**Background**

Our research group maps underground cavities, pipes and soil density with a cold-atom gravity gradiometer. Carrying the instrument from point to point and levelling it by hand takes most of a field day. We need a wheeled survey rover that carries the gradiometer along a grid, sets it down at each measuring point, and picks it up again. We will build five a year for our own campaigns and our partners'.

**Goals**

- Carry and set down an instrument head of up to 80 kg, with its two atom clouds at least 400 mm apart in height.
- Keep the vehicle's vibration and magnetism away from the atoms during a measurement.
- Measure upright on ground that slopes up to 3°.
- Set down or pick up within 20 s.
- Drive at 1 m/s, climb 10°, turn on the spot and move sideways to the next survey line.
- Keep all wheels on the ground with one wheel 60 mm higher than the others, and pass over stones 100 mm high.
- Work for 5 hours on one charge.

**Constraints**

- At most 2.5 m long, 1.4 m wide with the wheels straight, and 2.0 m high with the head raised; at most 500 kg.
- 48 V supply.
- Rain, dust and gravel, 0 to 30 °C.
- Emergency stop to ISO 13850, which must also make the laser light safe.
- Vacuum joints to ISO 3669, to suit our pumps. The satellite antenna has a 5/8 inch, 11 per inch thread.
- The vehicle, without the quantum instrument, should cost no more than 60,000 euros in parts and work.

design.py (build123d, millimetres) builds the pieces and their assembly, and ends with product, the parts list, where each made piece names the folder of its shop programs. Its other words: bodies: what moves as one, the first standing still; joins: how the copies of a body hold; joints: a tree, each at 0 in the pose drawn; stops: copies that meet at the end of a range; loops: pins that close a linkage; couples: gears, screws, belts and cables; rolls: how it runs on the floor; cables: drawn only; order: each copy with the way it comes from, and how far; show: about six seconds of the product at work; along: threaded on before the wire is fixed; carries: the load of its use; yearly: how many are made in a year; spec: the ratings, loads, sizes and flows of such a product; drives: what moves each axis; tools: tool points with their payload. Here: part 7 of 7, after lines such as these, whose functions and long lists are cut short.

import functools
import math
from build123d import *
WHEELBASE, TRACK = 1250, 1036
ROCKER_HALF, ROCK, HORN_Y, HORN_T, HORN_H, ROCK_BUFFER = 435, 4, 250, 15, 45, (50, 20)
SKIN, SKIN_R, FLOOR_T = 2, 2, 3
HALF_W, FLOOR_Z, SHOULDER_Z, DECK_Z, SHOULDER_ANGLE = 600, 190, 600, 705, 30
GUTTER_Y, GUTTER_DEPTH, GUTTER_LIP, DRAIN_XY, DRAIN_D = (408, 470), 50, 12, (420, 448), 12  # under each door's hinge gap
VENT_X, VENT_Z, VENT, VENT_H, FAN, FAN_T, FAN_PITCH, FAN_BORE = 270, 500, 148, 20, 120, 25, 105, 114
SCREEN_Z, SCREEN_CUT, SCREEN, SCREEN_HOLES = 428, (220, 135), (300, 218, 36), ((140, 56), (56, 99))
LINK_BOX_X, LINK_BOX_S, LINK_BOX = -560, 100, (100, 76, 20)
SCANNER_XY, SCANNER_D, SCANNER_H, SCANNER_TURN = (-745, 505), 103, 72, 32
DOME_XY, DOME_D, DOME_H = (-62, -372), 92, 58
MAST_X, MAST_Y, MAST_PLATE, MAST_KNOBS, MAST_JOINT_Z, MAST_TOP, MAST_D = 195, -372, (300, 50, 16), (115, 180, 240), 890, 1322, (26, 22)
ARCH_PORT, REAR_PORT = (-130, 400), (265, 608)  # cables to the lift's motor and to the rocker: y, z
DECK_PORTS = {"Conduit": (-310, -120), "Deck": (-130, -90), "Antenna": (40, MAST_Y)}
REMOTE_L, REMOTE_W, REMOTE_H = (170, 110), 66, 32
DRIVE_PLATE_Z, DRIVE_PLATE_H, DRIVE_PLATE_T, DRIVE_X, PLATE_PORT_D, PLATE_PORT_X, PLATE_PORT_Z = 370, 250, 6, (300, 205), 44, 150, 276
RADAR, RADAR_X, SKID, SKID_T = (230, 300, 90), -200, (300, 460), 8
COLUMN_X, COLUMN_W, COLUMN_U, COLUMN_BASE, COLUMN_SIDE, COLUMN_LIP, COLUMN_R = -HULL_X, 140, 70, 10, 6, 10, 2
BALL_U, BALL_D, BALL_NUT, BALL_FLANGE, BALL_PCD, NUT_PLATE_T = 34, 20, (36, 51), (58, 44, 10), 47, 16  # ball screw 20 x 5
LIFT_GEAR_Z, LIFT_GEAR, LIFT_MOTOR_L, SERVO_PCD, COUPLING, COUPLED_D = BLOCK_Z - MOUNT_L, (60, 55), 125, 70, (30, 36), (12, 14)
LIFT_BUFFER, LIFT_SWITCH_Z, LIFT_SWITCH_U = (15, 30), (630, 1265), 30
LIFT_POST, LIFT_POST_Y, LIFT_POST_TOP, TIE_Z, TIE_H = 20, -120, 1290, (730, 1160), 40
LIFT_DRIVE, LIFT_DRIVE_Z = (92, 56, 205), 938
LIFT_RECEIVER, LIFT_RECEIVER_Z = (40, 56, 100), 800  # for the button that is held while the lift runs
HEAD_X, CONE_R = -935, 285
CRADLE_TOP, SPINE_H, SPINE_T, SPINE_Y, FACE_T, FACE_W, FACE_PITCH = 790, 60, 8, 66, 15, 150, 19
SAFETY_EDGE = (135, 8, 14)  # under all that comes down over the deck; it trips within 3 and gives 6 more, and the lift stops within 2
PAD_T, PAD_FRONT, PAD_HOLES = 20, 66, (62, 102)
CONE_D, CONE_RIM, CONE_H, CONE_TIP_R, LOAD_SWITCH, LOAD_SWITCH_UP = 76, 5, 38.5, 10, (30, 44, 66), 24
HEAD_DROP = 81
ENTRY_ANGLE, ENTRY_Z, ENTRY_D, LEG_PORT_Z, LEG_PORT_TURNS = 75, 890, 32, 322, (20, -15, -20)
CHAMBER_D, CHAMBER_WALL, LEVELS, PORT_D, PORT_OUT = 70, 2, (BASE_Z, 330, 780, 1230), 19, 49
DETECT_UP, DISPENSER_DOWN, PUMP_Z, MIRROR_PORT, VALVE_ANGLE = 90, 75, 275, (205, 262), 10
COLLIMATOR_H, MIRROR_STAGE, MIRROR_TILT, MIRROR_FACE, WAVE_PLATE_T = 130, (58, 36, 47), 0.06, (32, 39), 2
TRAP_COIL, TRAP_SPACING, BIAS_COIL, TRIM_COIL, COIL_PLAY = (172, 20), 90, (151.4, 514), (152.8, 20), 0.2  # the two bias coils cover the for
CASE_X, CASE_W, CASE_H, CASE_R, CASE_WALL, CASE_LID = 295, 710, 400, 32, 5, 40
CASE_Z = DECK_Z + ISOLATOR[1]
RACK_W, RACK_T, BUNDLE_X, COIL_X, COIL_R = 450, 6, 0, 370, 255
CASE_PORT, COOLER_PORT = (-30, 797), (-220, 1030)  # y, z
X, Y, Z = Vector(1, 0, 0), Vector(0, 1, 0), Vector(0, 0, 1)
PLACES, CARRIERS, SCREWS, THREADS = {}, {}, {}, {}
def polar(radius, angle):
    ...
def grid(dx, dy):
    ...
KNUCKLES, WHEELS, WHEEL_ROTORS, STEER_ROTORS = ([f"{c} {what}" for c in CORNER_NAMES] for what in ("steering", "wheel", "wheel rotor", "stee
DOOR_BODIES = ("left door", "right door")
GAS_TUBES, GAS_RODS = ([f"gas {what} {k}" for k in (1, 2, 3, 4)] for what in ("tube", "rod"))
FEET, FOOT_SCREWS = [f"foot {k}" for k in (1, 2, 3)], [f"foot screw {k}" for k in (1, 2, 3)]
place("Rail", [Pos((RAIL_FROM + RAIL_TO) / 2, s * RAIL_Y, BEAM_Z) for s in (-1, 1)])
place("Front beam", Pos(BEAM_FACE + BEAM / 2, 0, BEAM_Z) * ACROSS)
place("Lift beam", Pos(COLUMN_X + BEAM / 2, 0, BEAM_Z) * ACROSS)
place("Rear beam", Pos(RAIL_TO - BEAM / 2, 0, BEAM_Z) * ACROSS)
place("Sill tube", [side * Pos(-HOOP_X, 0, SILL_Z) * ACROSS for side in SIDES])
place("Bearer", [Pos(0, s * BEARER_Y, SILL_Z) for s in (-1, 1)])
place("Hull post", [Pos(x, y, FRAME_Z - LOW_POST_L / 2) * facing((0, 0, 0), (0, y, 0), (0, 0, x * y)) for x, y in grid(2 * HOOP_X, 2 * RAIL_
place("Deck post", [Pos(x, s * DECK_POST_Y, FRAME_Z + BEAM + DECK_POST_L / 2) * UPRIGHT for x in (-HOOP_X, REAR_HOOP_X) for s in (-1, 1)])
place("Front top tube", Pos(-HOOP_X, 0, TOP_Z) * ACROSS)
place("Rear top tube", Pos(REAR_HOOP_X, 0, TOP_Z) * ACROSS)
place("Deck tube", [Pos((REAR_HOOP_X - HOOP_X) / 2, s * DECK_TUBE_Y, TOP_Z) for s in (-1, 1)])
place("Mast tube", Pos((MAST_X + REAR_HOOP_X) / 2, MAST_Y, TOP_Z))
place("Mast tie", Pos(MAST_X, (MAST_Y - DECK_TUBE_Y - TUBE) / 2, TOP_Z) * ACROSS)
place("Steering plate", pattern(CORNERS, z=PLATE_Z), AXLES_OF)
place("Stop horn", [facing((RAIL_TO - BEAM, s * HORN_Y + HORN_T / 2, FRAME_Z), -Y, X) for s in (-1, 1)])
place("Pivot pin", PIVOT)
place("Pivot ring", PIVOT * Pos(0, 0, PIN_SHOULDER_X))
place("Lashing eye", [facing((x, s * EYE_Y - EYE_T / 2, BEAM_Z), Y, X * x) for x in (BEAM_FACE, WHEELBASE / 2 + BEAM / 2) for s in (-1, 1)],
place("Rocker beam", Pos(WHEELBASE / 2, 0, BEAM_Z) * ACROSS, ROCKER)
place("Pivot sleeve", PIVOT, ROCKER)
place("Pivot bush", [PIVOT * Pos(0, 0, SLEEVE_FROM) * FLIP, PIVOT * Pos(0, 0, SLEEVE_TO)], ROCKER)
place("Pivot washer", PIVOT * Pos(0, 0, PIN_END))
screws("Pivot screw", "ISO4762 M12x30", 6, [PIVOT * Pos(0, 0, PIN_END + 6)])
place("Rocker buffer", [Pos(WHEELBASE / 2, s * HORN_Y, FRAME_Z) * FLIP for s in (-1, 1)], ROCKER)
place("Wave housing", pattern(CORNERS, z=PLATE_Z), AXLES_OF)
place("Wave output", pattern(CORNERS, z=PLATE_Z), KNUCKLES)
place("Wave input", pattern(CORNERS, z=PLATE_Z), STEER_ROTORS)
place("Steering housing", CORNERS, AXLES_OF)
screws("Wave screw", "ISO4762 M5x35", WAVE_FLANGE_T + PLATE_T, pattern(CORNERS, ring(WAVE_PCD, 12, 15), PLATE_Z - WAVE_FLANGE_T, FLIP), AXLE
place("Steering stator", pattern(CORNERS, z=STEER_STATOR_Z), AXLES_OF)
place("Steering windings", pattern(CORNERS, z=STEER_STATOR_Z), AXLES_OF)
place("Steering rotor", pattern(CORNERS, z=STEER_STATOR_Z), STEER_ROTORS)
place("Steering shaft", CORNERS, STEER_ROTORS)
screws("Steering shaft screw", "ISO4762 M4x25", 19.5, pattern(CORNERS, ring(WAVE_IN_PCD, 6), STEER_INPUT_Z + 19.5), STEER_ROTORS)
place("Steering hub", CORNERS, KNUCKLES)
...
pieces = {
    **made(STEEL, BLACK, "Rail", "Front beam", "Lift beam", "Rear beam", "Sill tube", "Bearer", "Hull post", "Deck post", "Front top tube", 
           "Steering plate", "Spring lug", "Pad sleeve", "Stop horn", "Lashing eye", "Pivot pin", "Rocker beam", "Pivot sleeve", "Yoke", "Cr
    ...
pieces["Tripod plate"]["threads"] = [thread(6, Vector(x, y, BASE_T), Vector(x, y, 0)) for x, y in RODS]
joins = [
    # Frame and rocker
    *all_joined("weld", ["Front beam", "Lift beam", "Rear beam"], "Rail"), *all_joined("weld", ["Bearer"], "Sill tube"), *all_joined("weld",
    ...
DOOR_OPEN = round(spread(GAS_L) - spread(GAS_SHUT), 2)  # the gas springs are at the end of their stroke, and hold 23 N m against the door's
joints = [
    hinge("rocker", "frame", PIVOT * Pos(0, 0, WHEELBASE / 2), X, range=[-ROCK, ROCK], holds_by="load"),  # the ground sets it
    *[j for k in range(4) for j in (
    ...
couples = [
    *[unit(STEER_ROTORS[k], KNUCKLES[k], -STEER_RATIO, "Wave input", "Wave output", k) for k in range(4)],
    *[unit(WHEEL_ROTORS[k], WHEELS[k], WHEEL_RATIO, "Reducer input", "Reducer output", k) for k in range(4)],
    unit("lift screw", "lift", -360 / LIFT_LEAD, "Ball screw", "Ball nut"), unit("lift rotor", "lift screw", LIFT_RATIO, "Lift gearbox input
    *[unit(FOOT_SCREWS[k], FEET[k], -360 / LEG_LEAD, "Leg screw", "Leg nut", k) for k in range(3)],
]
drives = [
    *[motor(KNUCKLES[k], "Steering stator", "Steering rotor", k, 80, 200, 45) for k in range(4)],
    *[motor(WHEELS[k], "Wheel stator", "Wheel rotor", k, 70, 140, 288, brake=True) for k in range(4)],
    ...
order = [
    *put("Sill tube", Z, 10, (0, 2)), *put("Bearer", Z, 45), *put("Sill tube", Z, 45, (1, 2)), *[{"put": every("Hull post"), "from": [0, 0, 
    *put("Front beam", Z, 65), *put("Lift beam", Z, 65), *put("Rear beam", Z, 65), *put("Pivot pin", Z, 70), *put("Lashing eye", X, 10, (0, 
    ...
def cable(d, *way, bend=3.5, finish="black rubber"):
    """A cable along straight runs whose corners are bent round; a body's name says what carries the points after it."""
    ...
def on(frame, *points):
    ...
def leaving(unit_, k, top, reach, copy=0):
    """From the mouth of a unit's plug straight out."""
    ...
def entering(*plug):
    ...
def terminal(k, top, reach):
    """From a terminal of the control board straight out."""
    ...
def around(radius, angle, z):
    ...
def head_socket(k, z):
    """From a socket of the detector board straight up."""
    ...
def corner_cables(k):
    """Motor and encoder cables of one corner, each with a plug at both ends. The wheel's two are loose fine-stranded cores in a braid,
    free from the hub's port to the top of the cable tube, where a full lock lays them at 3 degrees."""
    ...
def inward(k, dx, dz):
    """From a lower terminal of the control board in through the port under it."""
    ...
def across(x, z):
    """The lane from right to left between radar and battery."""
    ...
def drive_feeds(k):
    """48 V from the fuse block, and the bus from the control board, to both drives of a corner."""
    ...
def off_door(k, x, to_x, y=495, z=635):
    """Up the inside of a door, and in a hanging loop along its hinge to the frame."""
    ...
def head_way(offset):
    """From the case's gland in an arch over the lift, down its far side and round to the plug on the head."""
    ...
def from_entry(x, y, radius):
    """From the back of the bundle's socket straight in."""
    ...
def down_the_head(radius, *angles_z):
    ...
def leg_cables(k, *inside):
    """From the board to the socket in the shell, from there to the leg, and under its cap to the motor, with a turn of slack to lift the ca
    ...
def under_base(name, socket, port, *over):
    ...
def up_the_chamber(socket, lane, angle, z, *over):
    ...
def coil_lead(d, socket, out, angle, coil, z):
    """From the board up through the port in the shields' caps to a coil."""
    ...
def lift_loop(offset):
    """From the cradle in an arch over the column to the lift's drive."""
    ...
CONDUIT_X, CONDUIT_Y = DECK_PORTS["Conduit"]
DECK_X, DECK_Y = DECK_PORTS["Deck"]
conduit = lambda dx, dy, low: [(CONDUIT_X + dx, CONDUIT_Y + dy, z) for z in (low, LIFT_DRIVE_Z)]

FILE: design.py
lift_plug = lambda z: on(BALL, *[(0, LIFT_GEAR[0] / 2 + reach, LIFT_MOTOR_Z - LIFT_MOTOR_L + z) for reach in (16, -ARCH_PORT[0] + (z - 24) / 2)])

PANEL_BACK = HALF_W - SKIN - SCREEN[2]
CASE_IN = lambda dy, x, dz=0: (x, CASE_PORT[0] + dy, CASE_PORT[1] + dz)

TRAPS_Z = [at.position.Z + TRAP_COIL[1] / 2 for at in PLACES["Trap coil"]]

# Supply rails
#   48 V 100 A: battery -> terminal fuse 125 A -> main switch (service panel) -> fuse block -> contactor -> fuses of the four corners (35 A each, 4 mm2) and of the lift (15 A);
#     ahead of the contactor: the control converter (10 A) and the instrument converter (15 A). Each lead to a unit holds both poles.
#   Charging, 58 V 30 A: socket (service panel) -> two-core lead -> its own fuse (35 A) and the return bar in the fuse block -> main switch -> battery.
#   24 V 15 A: control converter -> control board -> computer, safety relay, four fans, two lamps, and the brake supply on each drive's bus cable.
#   24 V 25 A, isolated: instrument converter -> instrument supply in the case -> laser, synthesiser, computer, heat exchanger, and through the bundle the head (5 A; its board fuses pump, heater and sensors).
#   24 V 4 A for the legs: instrument supply -> both contacts of the safety relay and back -> bundle -> detector board (1.5 A fuse each).
#   PoE from the computer: two scanners, radar, navigation unit, screen.
# Drives and inputs
#   Wheel motor (10 A, 25 A peak) and its brake: wheel drive, 8 mm cable (three phases, two for the brake, screen).
#   Wheel encoder and the motor's Hall sensors: wheel drive, 6 mm cable (5 V, 0 V, A, B, index, three Halls), so it has the rotor's angle before the brake opens. Both cables pass the steering's cable tube.
#   Steering motor (5 A, 14 A peak): steering drive, 7 mm cable; absolute encoder: 5 mm cable. The drive commutates from that encoder, 2621 steps a turn of the rotor.
#   Lift motor and brake, its encoder, two limit switches and the load switch: lift drive on the post.
#   Hold-to-run button on the radio stop: receiver under the lift drive, which feeds it with 24 V and monitors its two contacts. Let go, or without radio, the drive loses its torque and the brake closes.
#   Three safety edges under the cradle, in series with an end resistor: the lift drive's monitored input, 4 mm cable; a touch or a broken wire stops the lift and, while the button is held, raises it 120.
#   Two stop buttons and the radio stop: safety relay, two channels; it opens the contactor and, through the control board and the bus cables, STO of every drive, so the brakes close;
#     it also cuts the legs' supply, and their screws lock, and it opens the laser's interlock. Only the start button (service panel) resets it.
#   Interlock loop: laser -> instrument supply -> a contact of the safety relay and back -> bundle -> plug on the head -> bridge on the detector board and back. A stop, a pulled plug
#     or a torn bundle opens it: the laser's shutter falls, and the supply cuts the 100 V of the piezos. The laser stays warm behind its shutter.
#   Sequence: the instrument computer has a 6 mm lead of triggers and data each to the laser (cooling, Raman and detection pulses), to the synthesiser (chirp; its 10 MHz comes back
#     as the clock of sequencer and digitiser) and to the instrument supply (coils, dispensers, piezos). The synthesiser's 6.8 GHz goes to the laser's modulator.
#   Three leg actuators (1 A, encoder and CAN), two trap pairs (2 A each), two bias and two trim coils (a driver each), two dispensers (4 A each, on a pair of their own), mirror piezo, pump and heater:
#     instrument supply -> bundle -> plug on the head -> detector board -> one lead each.
cables = [
    *[c for k in range(4) for c in corner_cables(k) + drive_feeds(k)],
    # 48 V
    cable(10, "right door", (130, PANEL_BACK, 470), (130, 525, 470), (130, 525, 620), (0, 530, 520), "frame", (-130, 510, 620), (-130, 400, 620), (0, 120, 620), *on(PLACES["Main fuse"][0], (0, 0, FUSE_H)), finish="red rubber"),
    cable(10, "right door", (-130, PANEL_BACK, 470), (-130, 525, 470), (-130, 525, 600), (0, 510, 500), "frame", (150, 510, 600), (150, 335, 600), (-40, 335, 600), (-40, 335, 492), *entering("Fuse block", 2, True, 37), finish="red rubber"),
    cable(10, *on(PLACES["Battery"][0], (*BATTERY_POSTS[0], POST_TOP)), (0, 60, 525), (40, 130, 525), (32, 300, 492), *entering("Fuse block", 4, True, 37)),
    cable(9, "right door", (70, PANEL_BACK, 400), (70, 515, 400), (70, 515, 615), (-10, 500, 515), "frame", (-100, 490, 615), (-100, 350, 615), (-4, 350, 615), (-4, 350, 492), *entering("Fuse block", 3, True, 37)),
    cable(10, *leaving("Fuse block", 0, True, 37), *entering("Contactor", 1, True, 37), finish="red rubber"),
    cable(10, *leaving("Fuse block", 1, True, 37), (-80, 315, 492), (-260, 315, 492), *entering("Contactor", 0, True, 37), finish="red rubber"),
    cable(7, *leaving("Fuse block", 4, False, 85), (-14, 300, 290), *across(-50, 316), (-60, -330, 295), *entering("Control converter", 0, False, 35)),
    cable(8, *leaving("Fuse block", 6, False, 85), *entering("Instrument converter", 0, False, 35)),
    cable(7, *leaving("Fuse block", 3, False, 50), (-40, 300, 325), (-200, 200, 480), (CONDUIT_X + 6, CONDUIT_Y + 90, 480), *conduit(6, 6, 480)),
    # 24 V, bus and stop circuit
    cable(7, *inward(1, 12, 0), *across(-74, 304), (-74, -330, 340), (-60, -345, 480), *entering("Control converter", 0, True, 30)),
    cable(6, *inward(2, 6, -10), *across(-74, 292), (-60, -320, PLATE_PORT_Z), (-60, -468, PLATE_PORT_Z), *entering("Computer", 0, False, 29)),
    cable(5, *inward(3, -4, -10), (-100, 240, 330), (-210, 180, 470), (CONDUIT_X + 6, CONDUIT_Y + 90, 465), *conduit(6, -6, 465)),
    cable(5, *terminal(7, False, 45), *entering("Safety relay", 0, False, 33)),
    cable(5, *on(PLACES["Stop button"][1], (0, 0, -45), (0, 0, -72)), (380, 485, 575), (60, 490, 540), *entering("Safety relay", 0, True, 80)),
    cable(5, *on(PLACES["Stop button"][0], (0, 0, -45), (0, 0, -72)), (380, -485, 575), (130, -485, 575), (130, -380, 640), (130, 380, 640), *entering("Safety relay", 1, True, 180)),
    cable(4, "right door", (30, PANEL_BACK, 450), (30, 535, 450), *off_door(1, 30, -115), *entering("Safety relay", 3, True, 185)),
    cable(5, *leaving("Safety relay", 4, True, 140), (DECK_X + 4.5, DECK_Y, 590), (DECK_X + 4.5, DECK_Y, 765), CASE_IN(1, -120, 5.5), CASE_IN(1, 0, 5.5), (20, -262, 850), (195, -265, 850), *entering("Power supply", 1, False, 40)),
    cable(4, *leaving("Safety relay", 2, True, 130), (-180, 300, 580), (-250, 300, 345), *entering("Contactor", 0, False, 30)),
    *[cable(3, DOOR_BODIES[k // 2], *on(VENTS[k], *[(0, 0, -SKIN - FAN_T - r) for r in (0, 38)]), *off_door(k // 2, VENTS[k].position.X, terminal(t, True, 0)[0].X), *terminal(t, True, 197)[::-1])
      for k, t in enumerate((3, 2, 0, 5))],
    *[cable(3, *on(PLACES["Marker lamp"][k], (0, 0, 0), (0, 0, -17)), (-686, s * 500, 602), (-640, s * 472, 602), (-400, s * 472, 590), (x - 40, s * 480, 580), (x, s * 470, 580), *terminal(t, True, 142)[::-1][k:])
      for k, s, t, x in ((0, -1, 1, 82), (1, 1, 4, 37))],
    # Network and antennas
    *[cable(5, *on(PLACES["Scanner link box"][k], (0, 0, 0), (0, 0, -22)), (-430, s * 490, 638), (-300, s * 470, 645), *way, *entering("Computer", k, True, 190))
      for k, s, way in ((0, -1, []), (1, 1, [(-290, -380, 645)]))],
    *[cable(5, *on(PLACES["Scanner"][k], *[(*polar(r, s * 50), 30) for r in (SCANNER_D / 2 - 1, 75)]), *on(PLACES["Scanner link box"][k], *[(s * x, 0, 10) for x in (72, LINK_BOX[0] / 2)])) for k, s in ((0, -1), (1, 1))],
    cable(6, (RADAR_X, -100, FLOOR_Z + RADAR[2]), (RADAR_X, -100, 590), (-31, -380, 590), *entering("Computer", 2, True, 135)),
    cable(5, (*DOME_XY, DECK_Z - 12), (*DOME_XY, 630), *entering("Computer", 3, True, 165)),
    cable(6, "left door", (-135, -PANEL_BACK, 500), (-135, -535, 500), *off_door(0, -135, 31, 500, 630)[1:-1], *entering("Computer", 4, True, 175)),
    cable(5, *leaving("Navigation unit", 1, True, 35), (170, -365, 475), (150, -365, 590), *entering("Computer", 6, True, 135)),
    cable(4, (MAST_X - 20, MAST_Y, MAST_TOP + 4), (MAST_X - 18, MAST_Y, 1050), (140, MAST_Y, 905), (58, MAST_Y, 830), (*DECK_PORTS["Antenna"], 740), (*DECK_PORTS["Antenna"], 620), (222, -350, 600), (222, -350, 475),
          *entering("Navigation unit", 0, True, 35), bend=12),
    # Lift
    *[cable(d, *lift_plug(z), (COLUMN_X - BALL_U, ARCH_PORT[0] + (z - 24) / 2, ARCH_PORT[1]), (CONDUIT_X - 6, ARCH_PORT[0] + (z - 24) / 2, ARCH_PORT[1]), *conduit(-5, (z - 24) / 2, 520))
      for d, z in ((8, 14), (6, 34))],
    cable(3, *on(PLACES["Lift switch"][0], (0, 0, 22), (0, 0, 45)), *conduit(-13, 0, LIFT_SWITCH_Z[0])),
    cable(5, *[(RECEIVER_X, LIFT_POST_Y, z) for z in (LIFT_RECEIVER_Z + LIFT_RECEIVER[2], LIFT_DRIVE_Z)]),
    cable(3, *on(PLACES["Lift switch"][1], (0, 0, 22), (0, 0, 80)), (-425, -160, 1100), (-400, -165, 960), (-350, -175, 990), (-350, LIFT_POST_Y - LIFT_DRIVE[1] / 2, 990), bend=8),
    cable(5, "cradle", *on(PLACES["Load switch"][0], (0, LOAD_SWITCH_UP - LOAD_SWITCH[2], 15), (0, -85, 15)), (-1075, 300, 725), (-925, 335, 760), (-660, 255, 770), *lift_loop((0, 0, 0)), bend=16),
    cable(4, "cradle", *[(EDGE_X - 15, y, EDGE_Z - SAFETY_EDGE[2] / 2) for y in (SPINE_Y + SAFETY_EDGE[1] / 2, 190)], *lift_loop((0, -6, -0.8)), bend=20),
    *[cable(3, "cradle", *[(x, s * y, EDGE_Z - SAFETY_EDGE[2] / 2) for x, y in ((EDGE_X - 15, SPINE_Y - SAFETY_EDGE[1] / 2), (EDGE_X - 15, 45), (FACE_X - (FACE_T + SAFETY_EDGE[1]) / 2, 45))]) for s in (-1, 1)],
    # Instrument case
    cable(8, *leaving("Instrument converter", 0, True, 30), (205, 320, 495), (150, 200, 560), (DECK_X - 3, DECK_Y, 560), (DECK_X - 3, DECK_Y, 760), CASE_IN(-4, -125), CASE_IN(-4, 10), (30, -250, 830), (100, -260, 830), *entering("Power supply", 0, False, 40)),
    cable(6, *leaving("Computer", 5, True, 150), (63, -300, 605), (CONDUIT_X + 60, CONDUIT_Y - 60, 605), (CONDUIT_X + 12.5, CONDUIT_Y, 640), (CONDUIT_X + 12.5, CONDUIT_Y, 775), (-255, -62, 840), (-175, -35, 840), CASE_IN(5, -115), CASE_IN(5, 30),
          (60, -210, 918), *entering("Instrument computer", 0, False, 45), bend=7),
    *[cable(6, *leaving("Power supply", k, True, 35), *entering(name, 0, True, reach)) for k, name, reach in ((0, "Instrument computer", 85), (1, "Synthesiser", 65), (2, "Laser", 55))],
    cable(4, *leaving("Power supply", 3, True, 30), *entering("Laser", 1, True, 50)),
    cable(4, *leaving("Synthesiser", 1, False, 45), *entering("Laser", 0, False, 35)),
    *[cable(6, *leaving("Instrument computer", k, False, out), *entering(name, plug, False, reach))
      for k, out, name, plug, reach in ((1, 110, "Power supply", 2, 60), (2, 60, "Synthesiser", 0, 40), (3, 85, "Laser", 1, 55))],
    cable(6, *leaving("Power supply", 3, False, 35), (520, -255, 900), (560, *COOLER_PORT), (725, *COOLER_PORT), (740, -285, 930), (690, -240, 860), (680, -100, 755), *entering("Heat exchanger", 0, False, 37), bend=8),
    cable(12, *leaving("Power supply", 4, True, 45), (447, 265, 1040), (BUNDLE_X, 130, 1020), (BUNDLE_X + 4, 6, 1020), *head_way((4, 6, 0)), bend=20),
    cable(12, *from_entry(6.5, -4, 142), *down_the_head(142, (82, 760), (105, 640), (135, 520), (165, 410), (185, 345)), around(142, 190, 300), around(96, 194, 300), head_socket(3, 290)[0]),
    cable(4, "head", head_socket(3, 265)[1], *head_socket(15, 265)[::-1]),
    cable(12, *leaving("Instrument computer", 1, True, 50), (215, 220, 1010), (90, 60, 1005), (BUNDLE_X + 4, -6.5, 1005), *head_way((4, -6.5, 0)), bend=20),
    cable(12, *from_entry(-6.5, -4, 142), *down_the_head(142, (78, 700), (105, 580), (135, 460), (170, 370), (200, 345)), around(142, 214, 300), around(100, 223, 300), head_socket(4, 290)[0]),
    cable(6, *leaving("Laser", 2, False, 45), (440, -245, 1050), (BUNDLE_X - 8, -120, 1040), (BUNDLE_X - 8, 0, 1040), *head_way((-8, 0, 0)), bend=40),
    cable(3, *from_entry(0, 8, 135), around(135, ENTRY_ANGLE, 1450), around(0, 0, 1450), around(0, 0, COLLIMATOR_Z + COLLIMATOR_H), bend=40),
    cable(22, (BUNDLE_X + 32, 0, CASE_Z + CASE_H + 14), *[(COIL_X + x, y, CASE_Z + CASE_H + 17 + k * (1 + y / COIL_R / 2) * 2.3) for k in range(21) for x, y in [polar(COIL_R - 2 * k, 190 + 45 * k)]], (560, 130, CASE_Z + CASE_H + 11), bend=10),
    # Inside the head
    *leg_cables(0, *down_the_head(146, (168, LEG_PORT_Z - 14), (150, LEG_PORT_Z - 12), (130, LEG_PORT_Z), (105, LEG_PORT_Z))), *leg_cables(1), *leg_cables(2, *[around(r, a, LEG_PORT_Z) for r, a in ((162, 202), (160, 217), (146, 234), (146, 255))]),
    cable(5, "head", *head_socket(5, 275), around(140, 160, 275), *on(PLACES["Ion pump"][0], (70, 0, 80), (35, 0, 80))),
    cable(4, "head", *head_socket(6, 270), around(85, 235, 270), around(72, 275, 262), *entering("Heater", 0, True, 16)),
    under_base("Tiltmeter", 7, 2), under_base("Barometer", 8, 1), under_base("Accelerometer", 9, 0, around(84, 240, 285), around(80, 290, 285)),
    cable(3, "head", *head_socket(10, MIRROR_PORT[1]), *on(PLACES["Mirror feedthrough"][0], (0, 0, 32), (0, 0, 16))), cable(2, "head", *on(PLACES["Mirror feedthrough"][0], (0, 0, 12), (0, 0, MIRROR_STAGE[1] / 2 - PORT_OUT))),
    *[up_the_chamber(11, a + 20 * k, a, z + DETECT_UP, *over) for k, z in enumerate(LEVELS[1:3]) for a, over in ((180, []), (0, [around(66, 240, 296), around(66, 280, 296), around(66, 320, 296)]))],
    *[up_the_chamber(12, 110 + 10 * k, 90, z - DISPENSER_DOWN, around(70, 155, 296)) for k, z in enumerate(LEVELS[2:])],
    *[coil_lead(3, 13, 2.5, a, TRAP_COIL, z) for a, z in ((-1.1, TRAPS_Z[0]), (1.1, TRAPS_Z[2]))],
    *[coil_lead(2, 14, -1.5, a, coil, z) for a, coil, z in ((-2.1, TRIM_COIL, BIAS_Z[0] + 12), (-0.7, BIAS_COIL, BIAS_Z[0] + 30), (0.7, BIAS_COIL, BIAS_Z[1] + 15), (2.1, TRIM_COIL, BIAS_Z[2] - 12))],
    *[cable(2, "head", around(TRAP_COIL[0] / 2, a, z0), around(94, a, z0 + 15), around(94, a, z1 - 15), around(TRAP_COIL[0] / 2, a, z1)) for a, z0, z1 in ((205, *TRAPS_Z[:2]), (221, *TRAPS_Z[2:]))],
    *[cable(DRAIN_D, (x, y, DECK_Z - GUTTER_DEPTH + SKIN), (x, y, ARCH_Z - 10)) for x, y in grid(2 * DRAIN_XY[0], 2 * DRAIN_XY[1])],
    cable(8, "rocker", *on(PLACES["Radio stop"][0], (REMOTE_L[0] / 2, 0, 14), (REMOTE_L[0] / 2 + 30, -10, 14)), (848, -560, 700), (842, -626, 615), (838, -626, 490), (800, -626, 462), (700, -626, 455), (690, -624, 615), (640, -575, 680),
          (625, -520, 742), *on(PLACES["Radio stop"][0], (-REMOTE_L[0] / 2 - 25, 0, 14), (-REMOTE_L[0] / 2, 0, 14)), finish="black fabric"),
]

bodies = {"frame": []}
for name, carriers in CARRIERS.items():
    for copy, body in zip(every(name), carriers):
        bodies.setdefault(body, []).append(copy)
SPOT_TURN = round(math.degrees(math.atan2(WHEELBASE, TRACK)))  # wheels square to the diagonals, to turn on the spot
product = {
    "name": "Quantum gravity survey rover",
    "yearly": 5,
    "pieces": pieces,
    "bodies": bodies,
    "joins": joins,
    "joints": joints,
    "stops": [{"joint": "rocker", "at": s * ROCK, "between": [f"Rocker buffer-{k}", f"Stop horn-{k}"]} for s, k in ((1, 1), (-1, 2))]
             + [{"joint": "head", "at": -HEAD_DROP, "between": ["Socket-1", "Cone-1"]}]
             + [{"joint": door, "at": DOOR_OPEN, "between": [f"Gas spring {part}-{2 * k + 1}" for part in ("rod", "tube")]} for k, door in enumerate(DOOR_BODIES)],
    "loops": [{"between": [rod, DOOR_BODIES[k // 2]], "at": xyz(PLACES["Gas spring rod"][k].position), "axis": xyz(X)} for k, rod in enumerate(GAS_RODS)],
    "couples": couples,
    "drives": drives,
    "rolls": {"along": [-1, 0, 0], "wheels": [[wheel, tyre] for wheel, tyre in zip(WHEELS, every("Tyre"))]},
    "tools": [{"on": "Cone block-1", "at": [HEAD_X, 0, CRADLE_TOP + PAD_T], "payload_kg": 80}],
    "cables": cables,
    "order": order,
    "show": [
        {"move": {"lift": HEAD_DROP, "head": -HEAD_DROP}, "seconds": 0.6},
        {"move": {"lift": 250}, "seconds": 1},
        {"move": {name: s * SPOT_TURN for name, s in zip(KNUCKLES, (-1, 1, 1, -1))}, "seconds": 0.8},
        {"move": {name: 0 for name in KNUCKLES}, "seconds": 0.6},
        {"move": {"roll": 700}, "seconds": 1.4},
        {"move": {"lift": HEAD_DROP}, "seconds": 1},
        {"move": {"lift": 0, "head": 0}, "seconds": 0.6},
        {"move": {FEET[0]: 15, FEET[1]: 8}, "seconds": 0.6},
    ],
    "carries": [{"on": every("Cone"), "newtons": 800}],
    "spec": {"grams": 385000, "volts": 48},  # the mass is an estimate
}
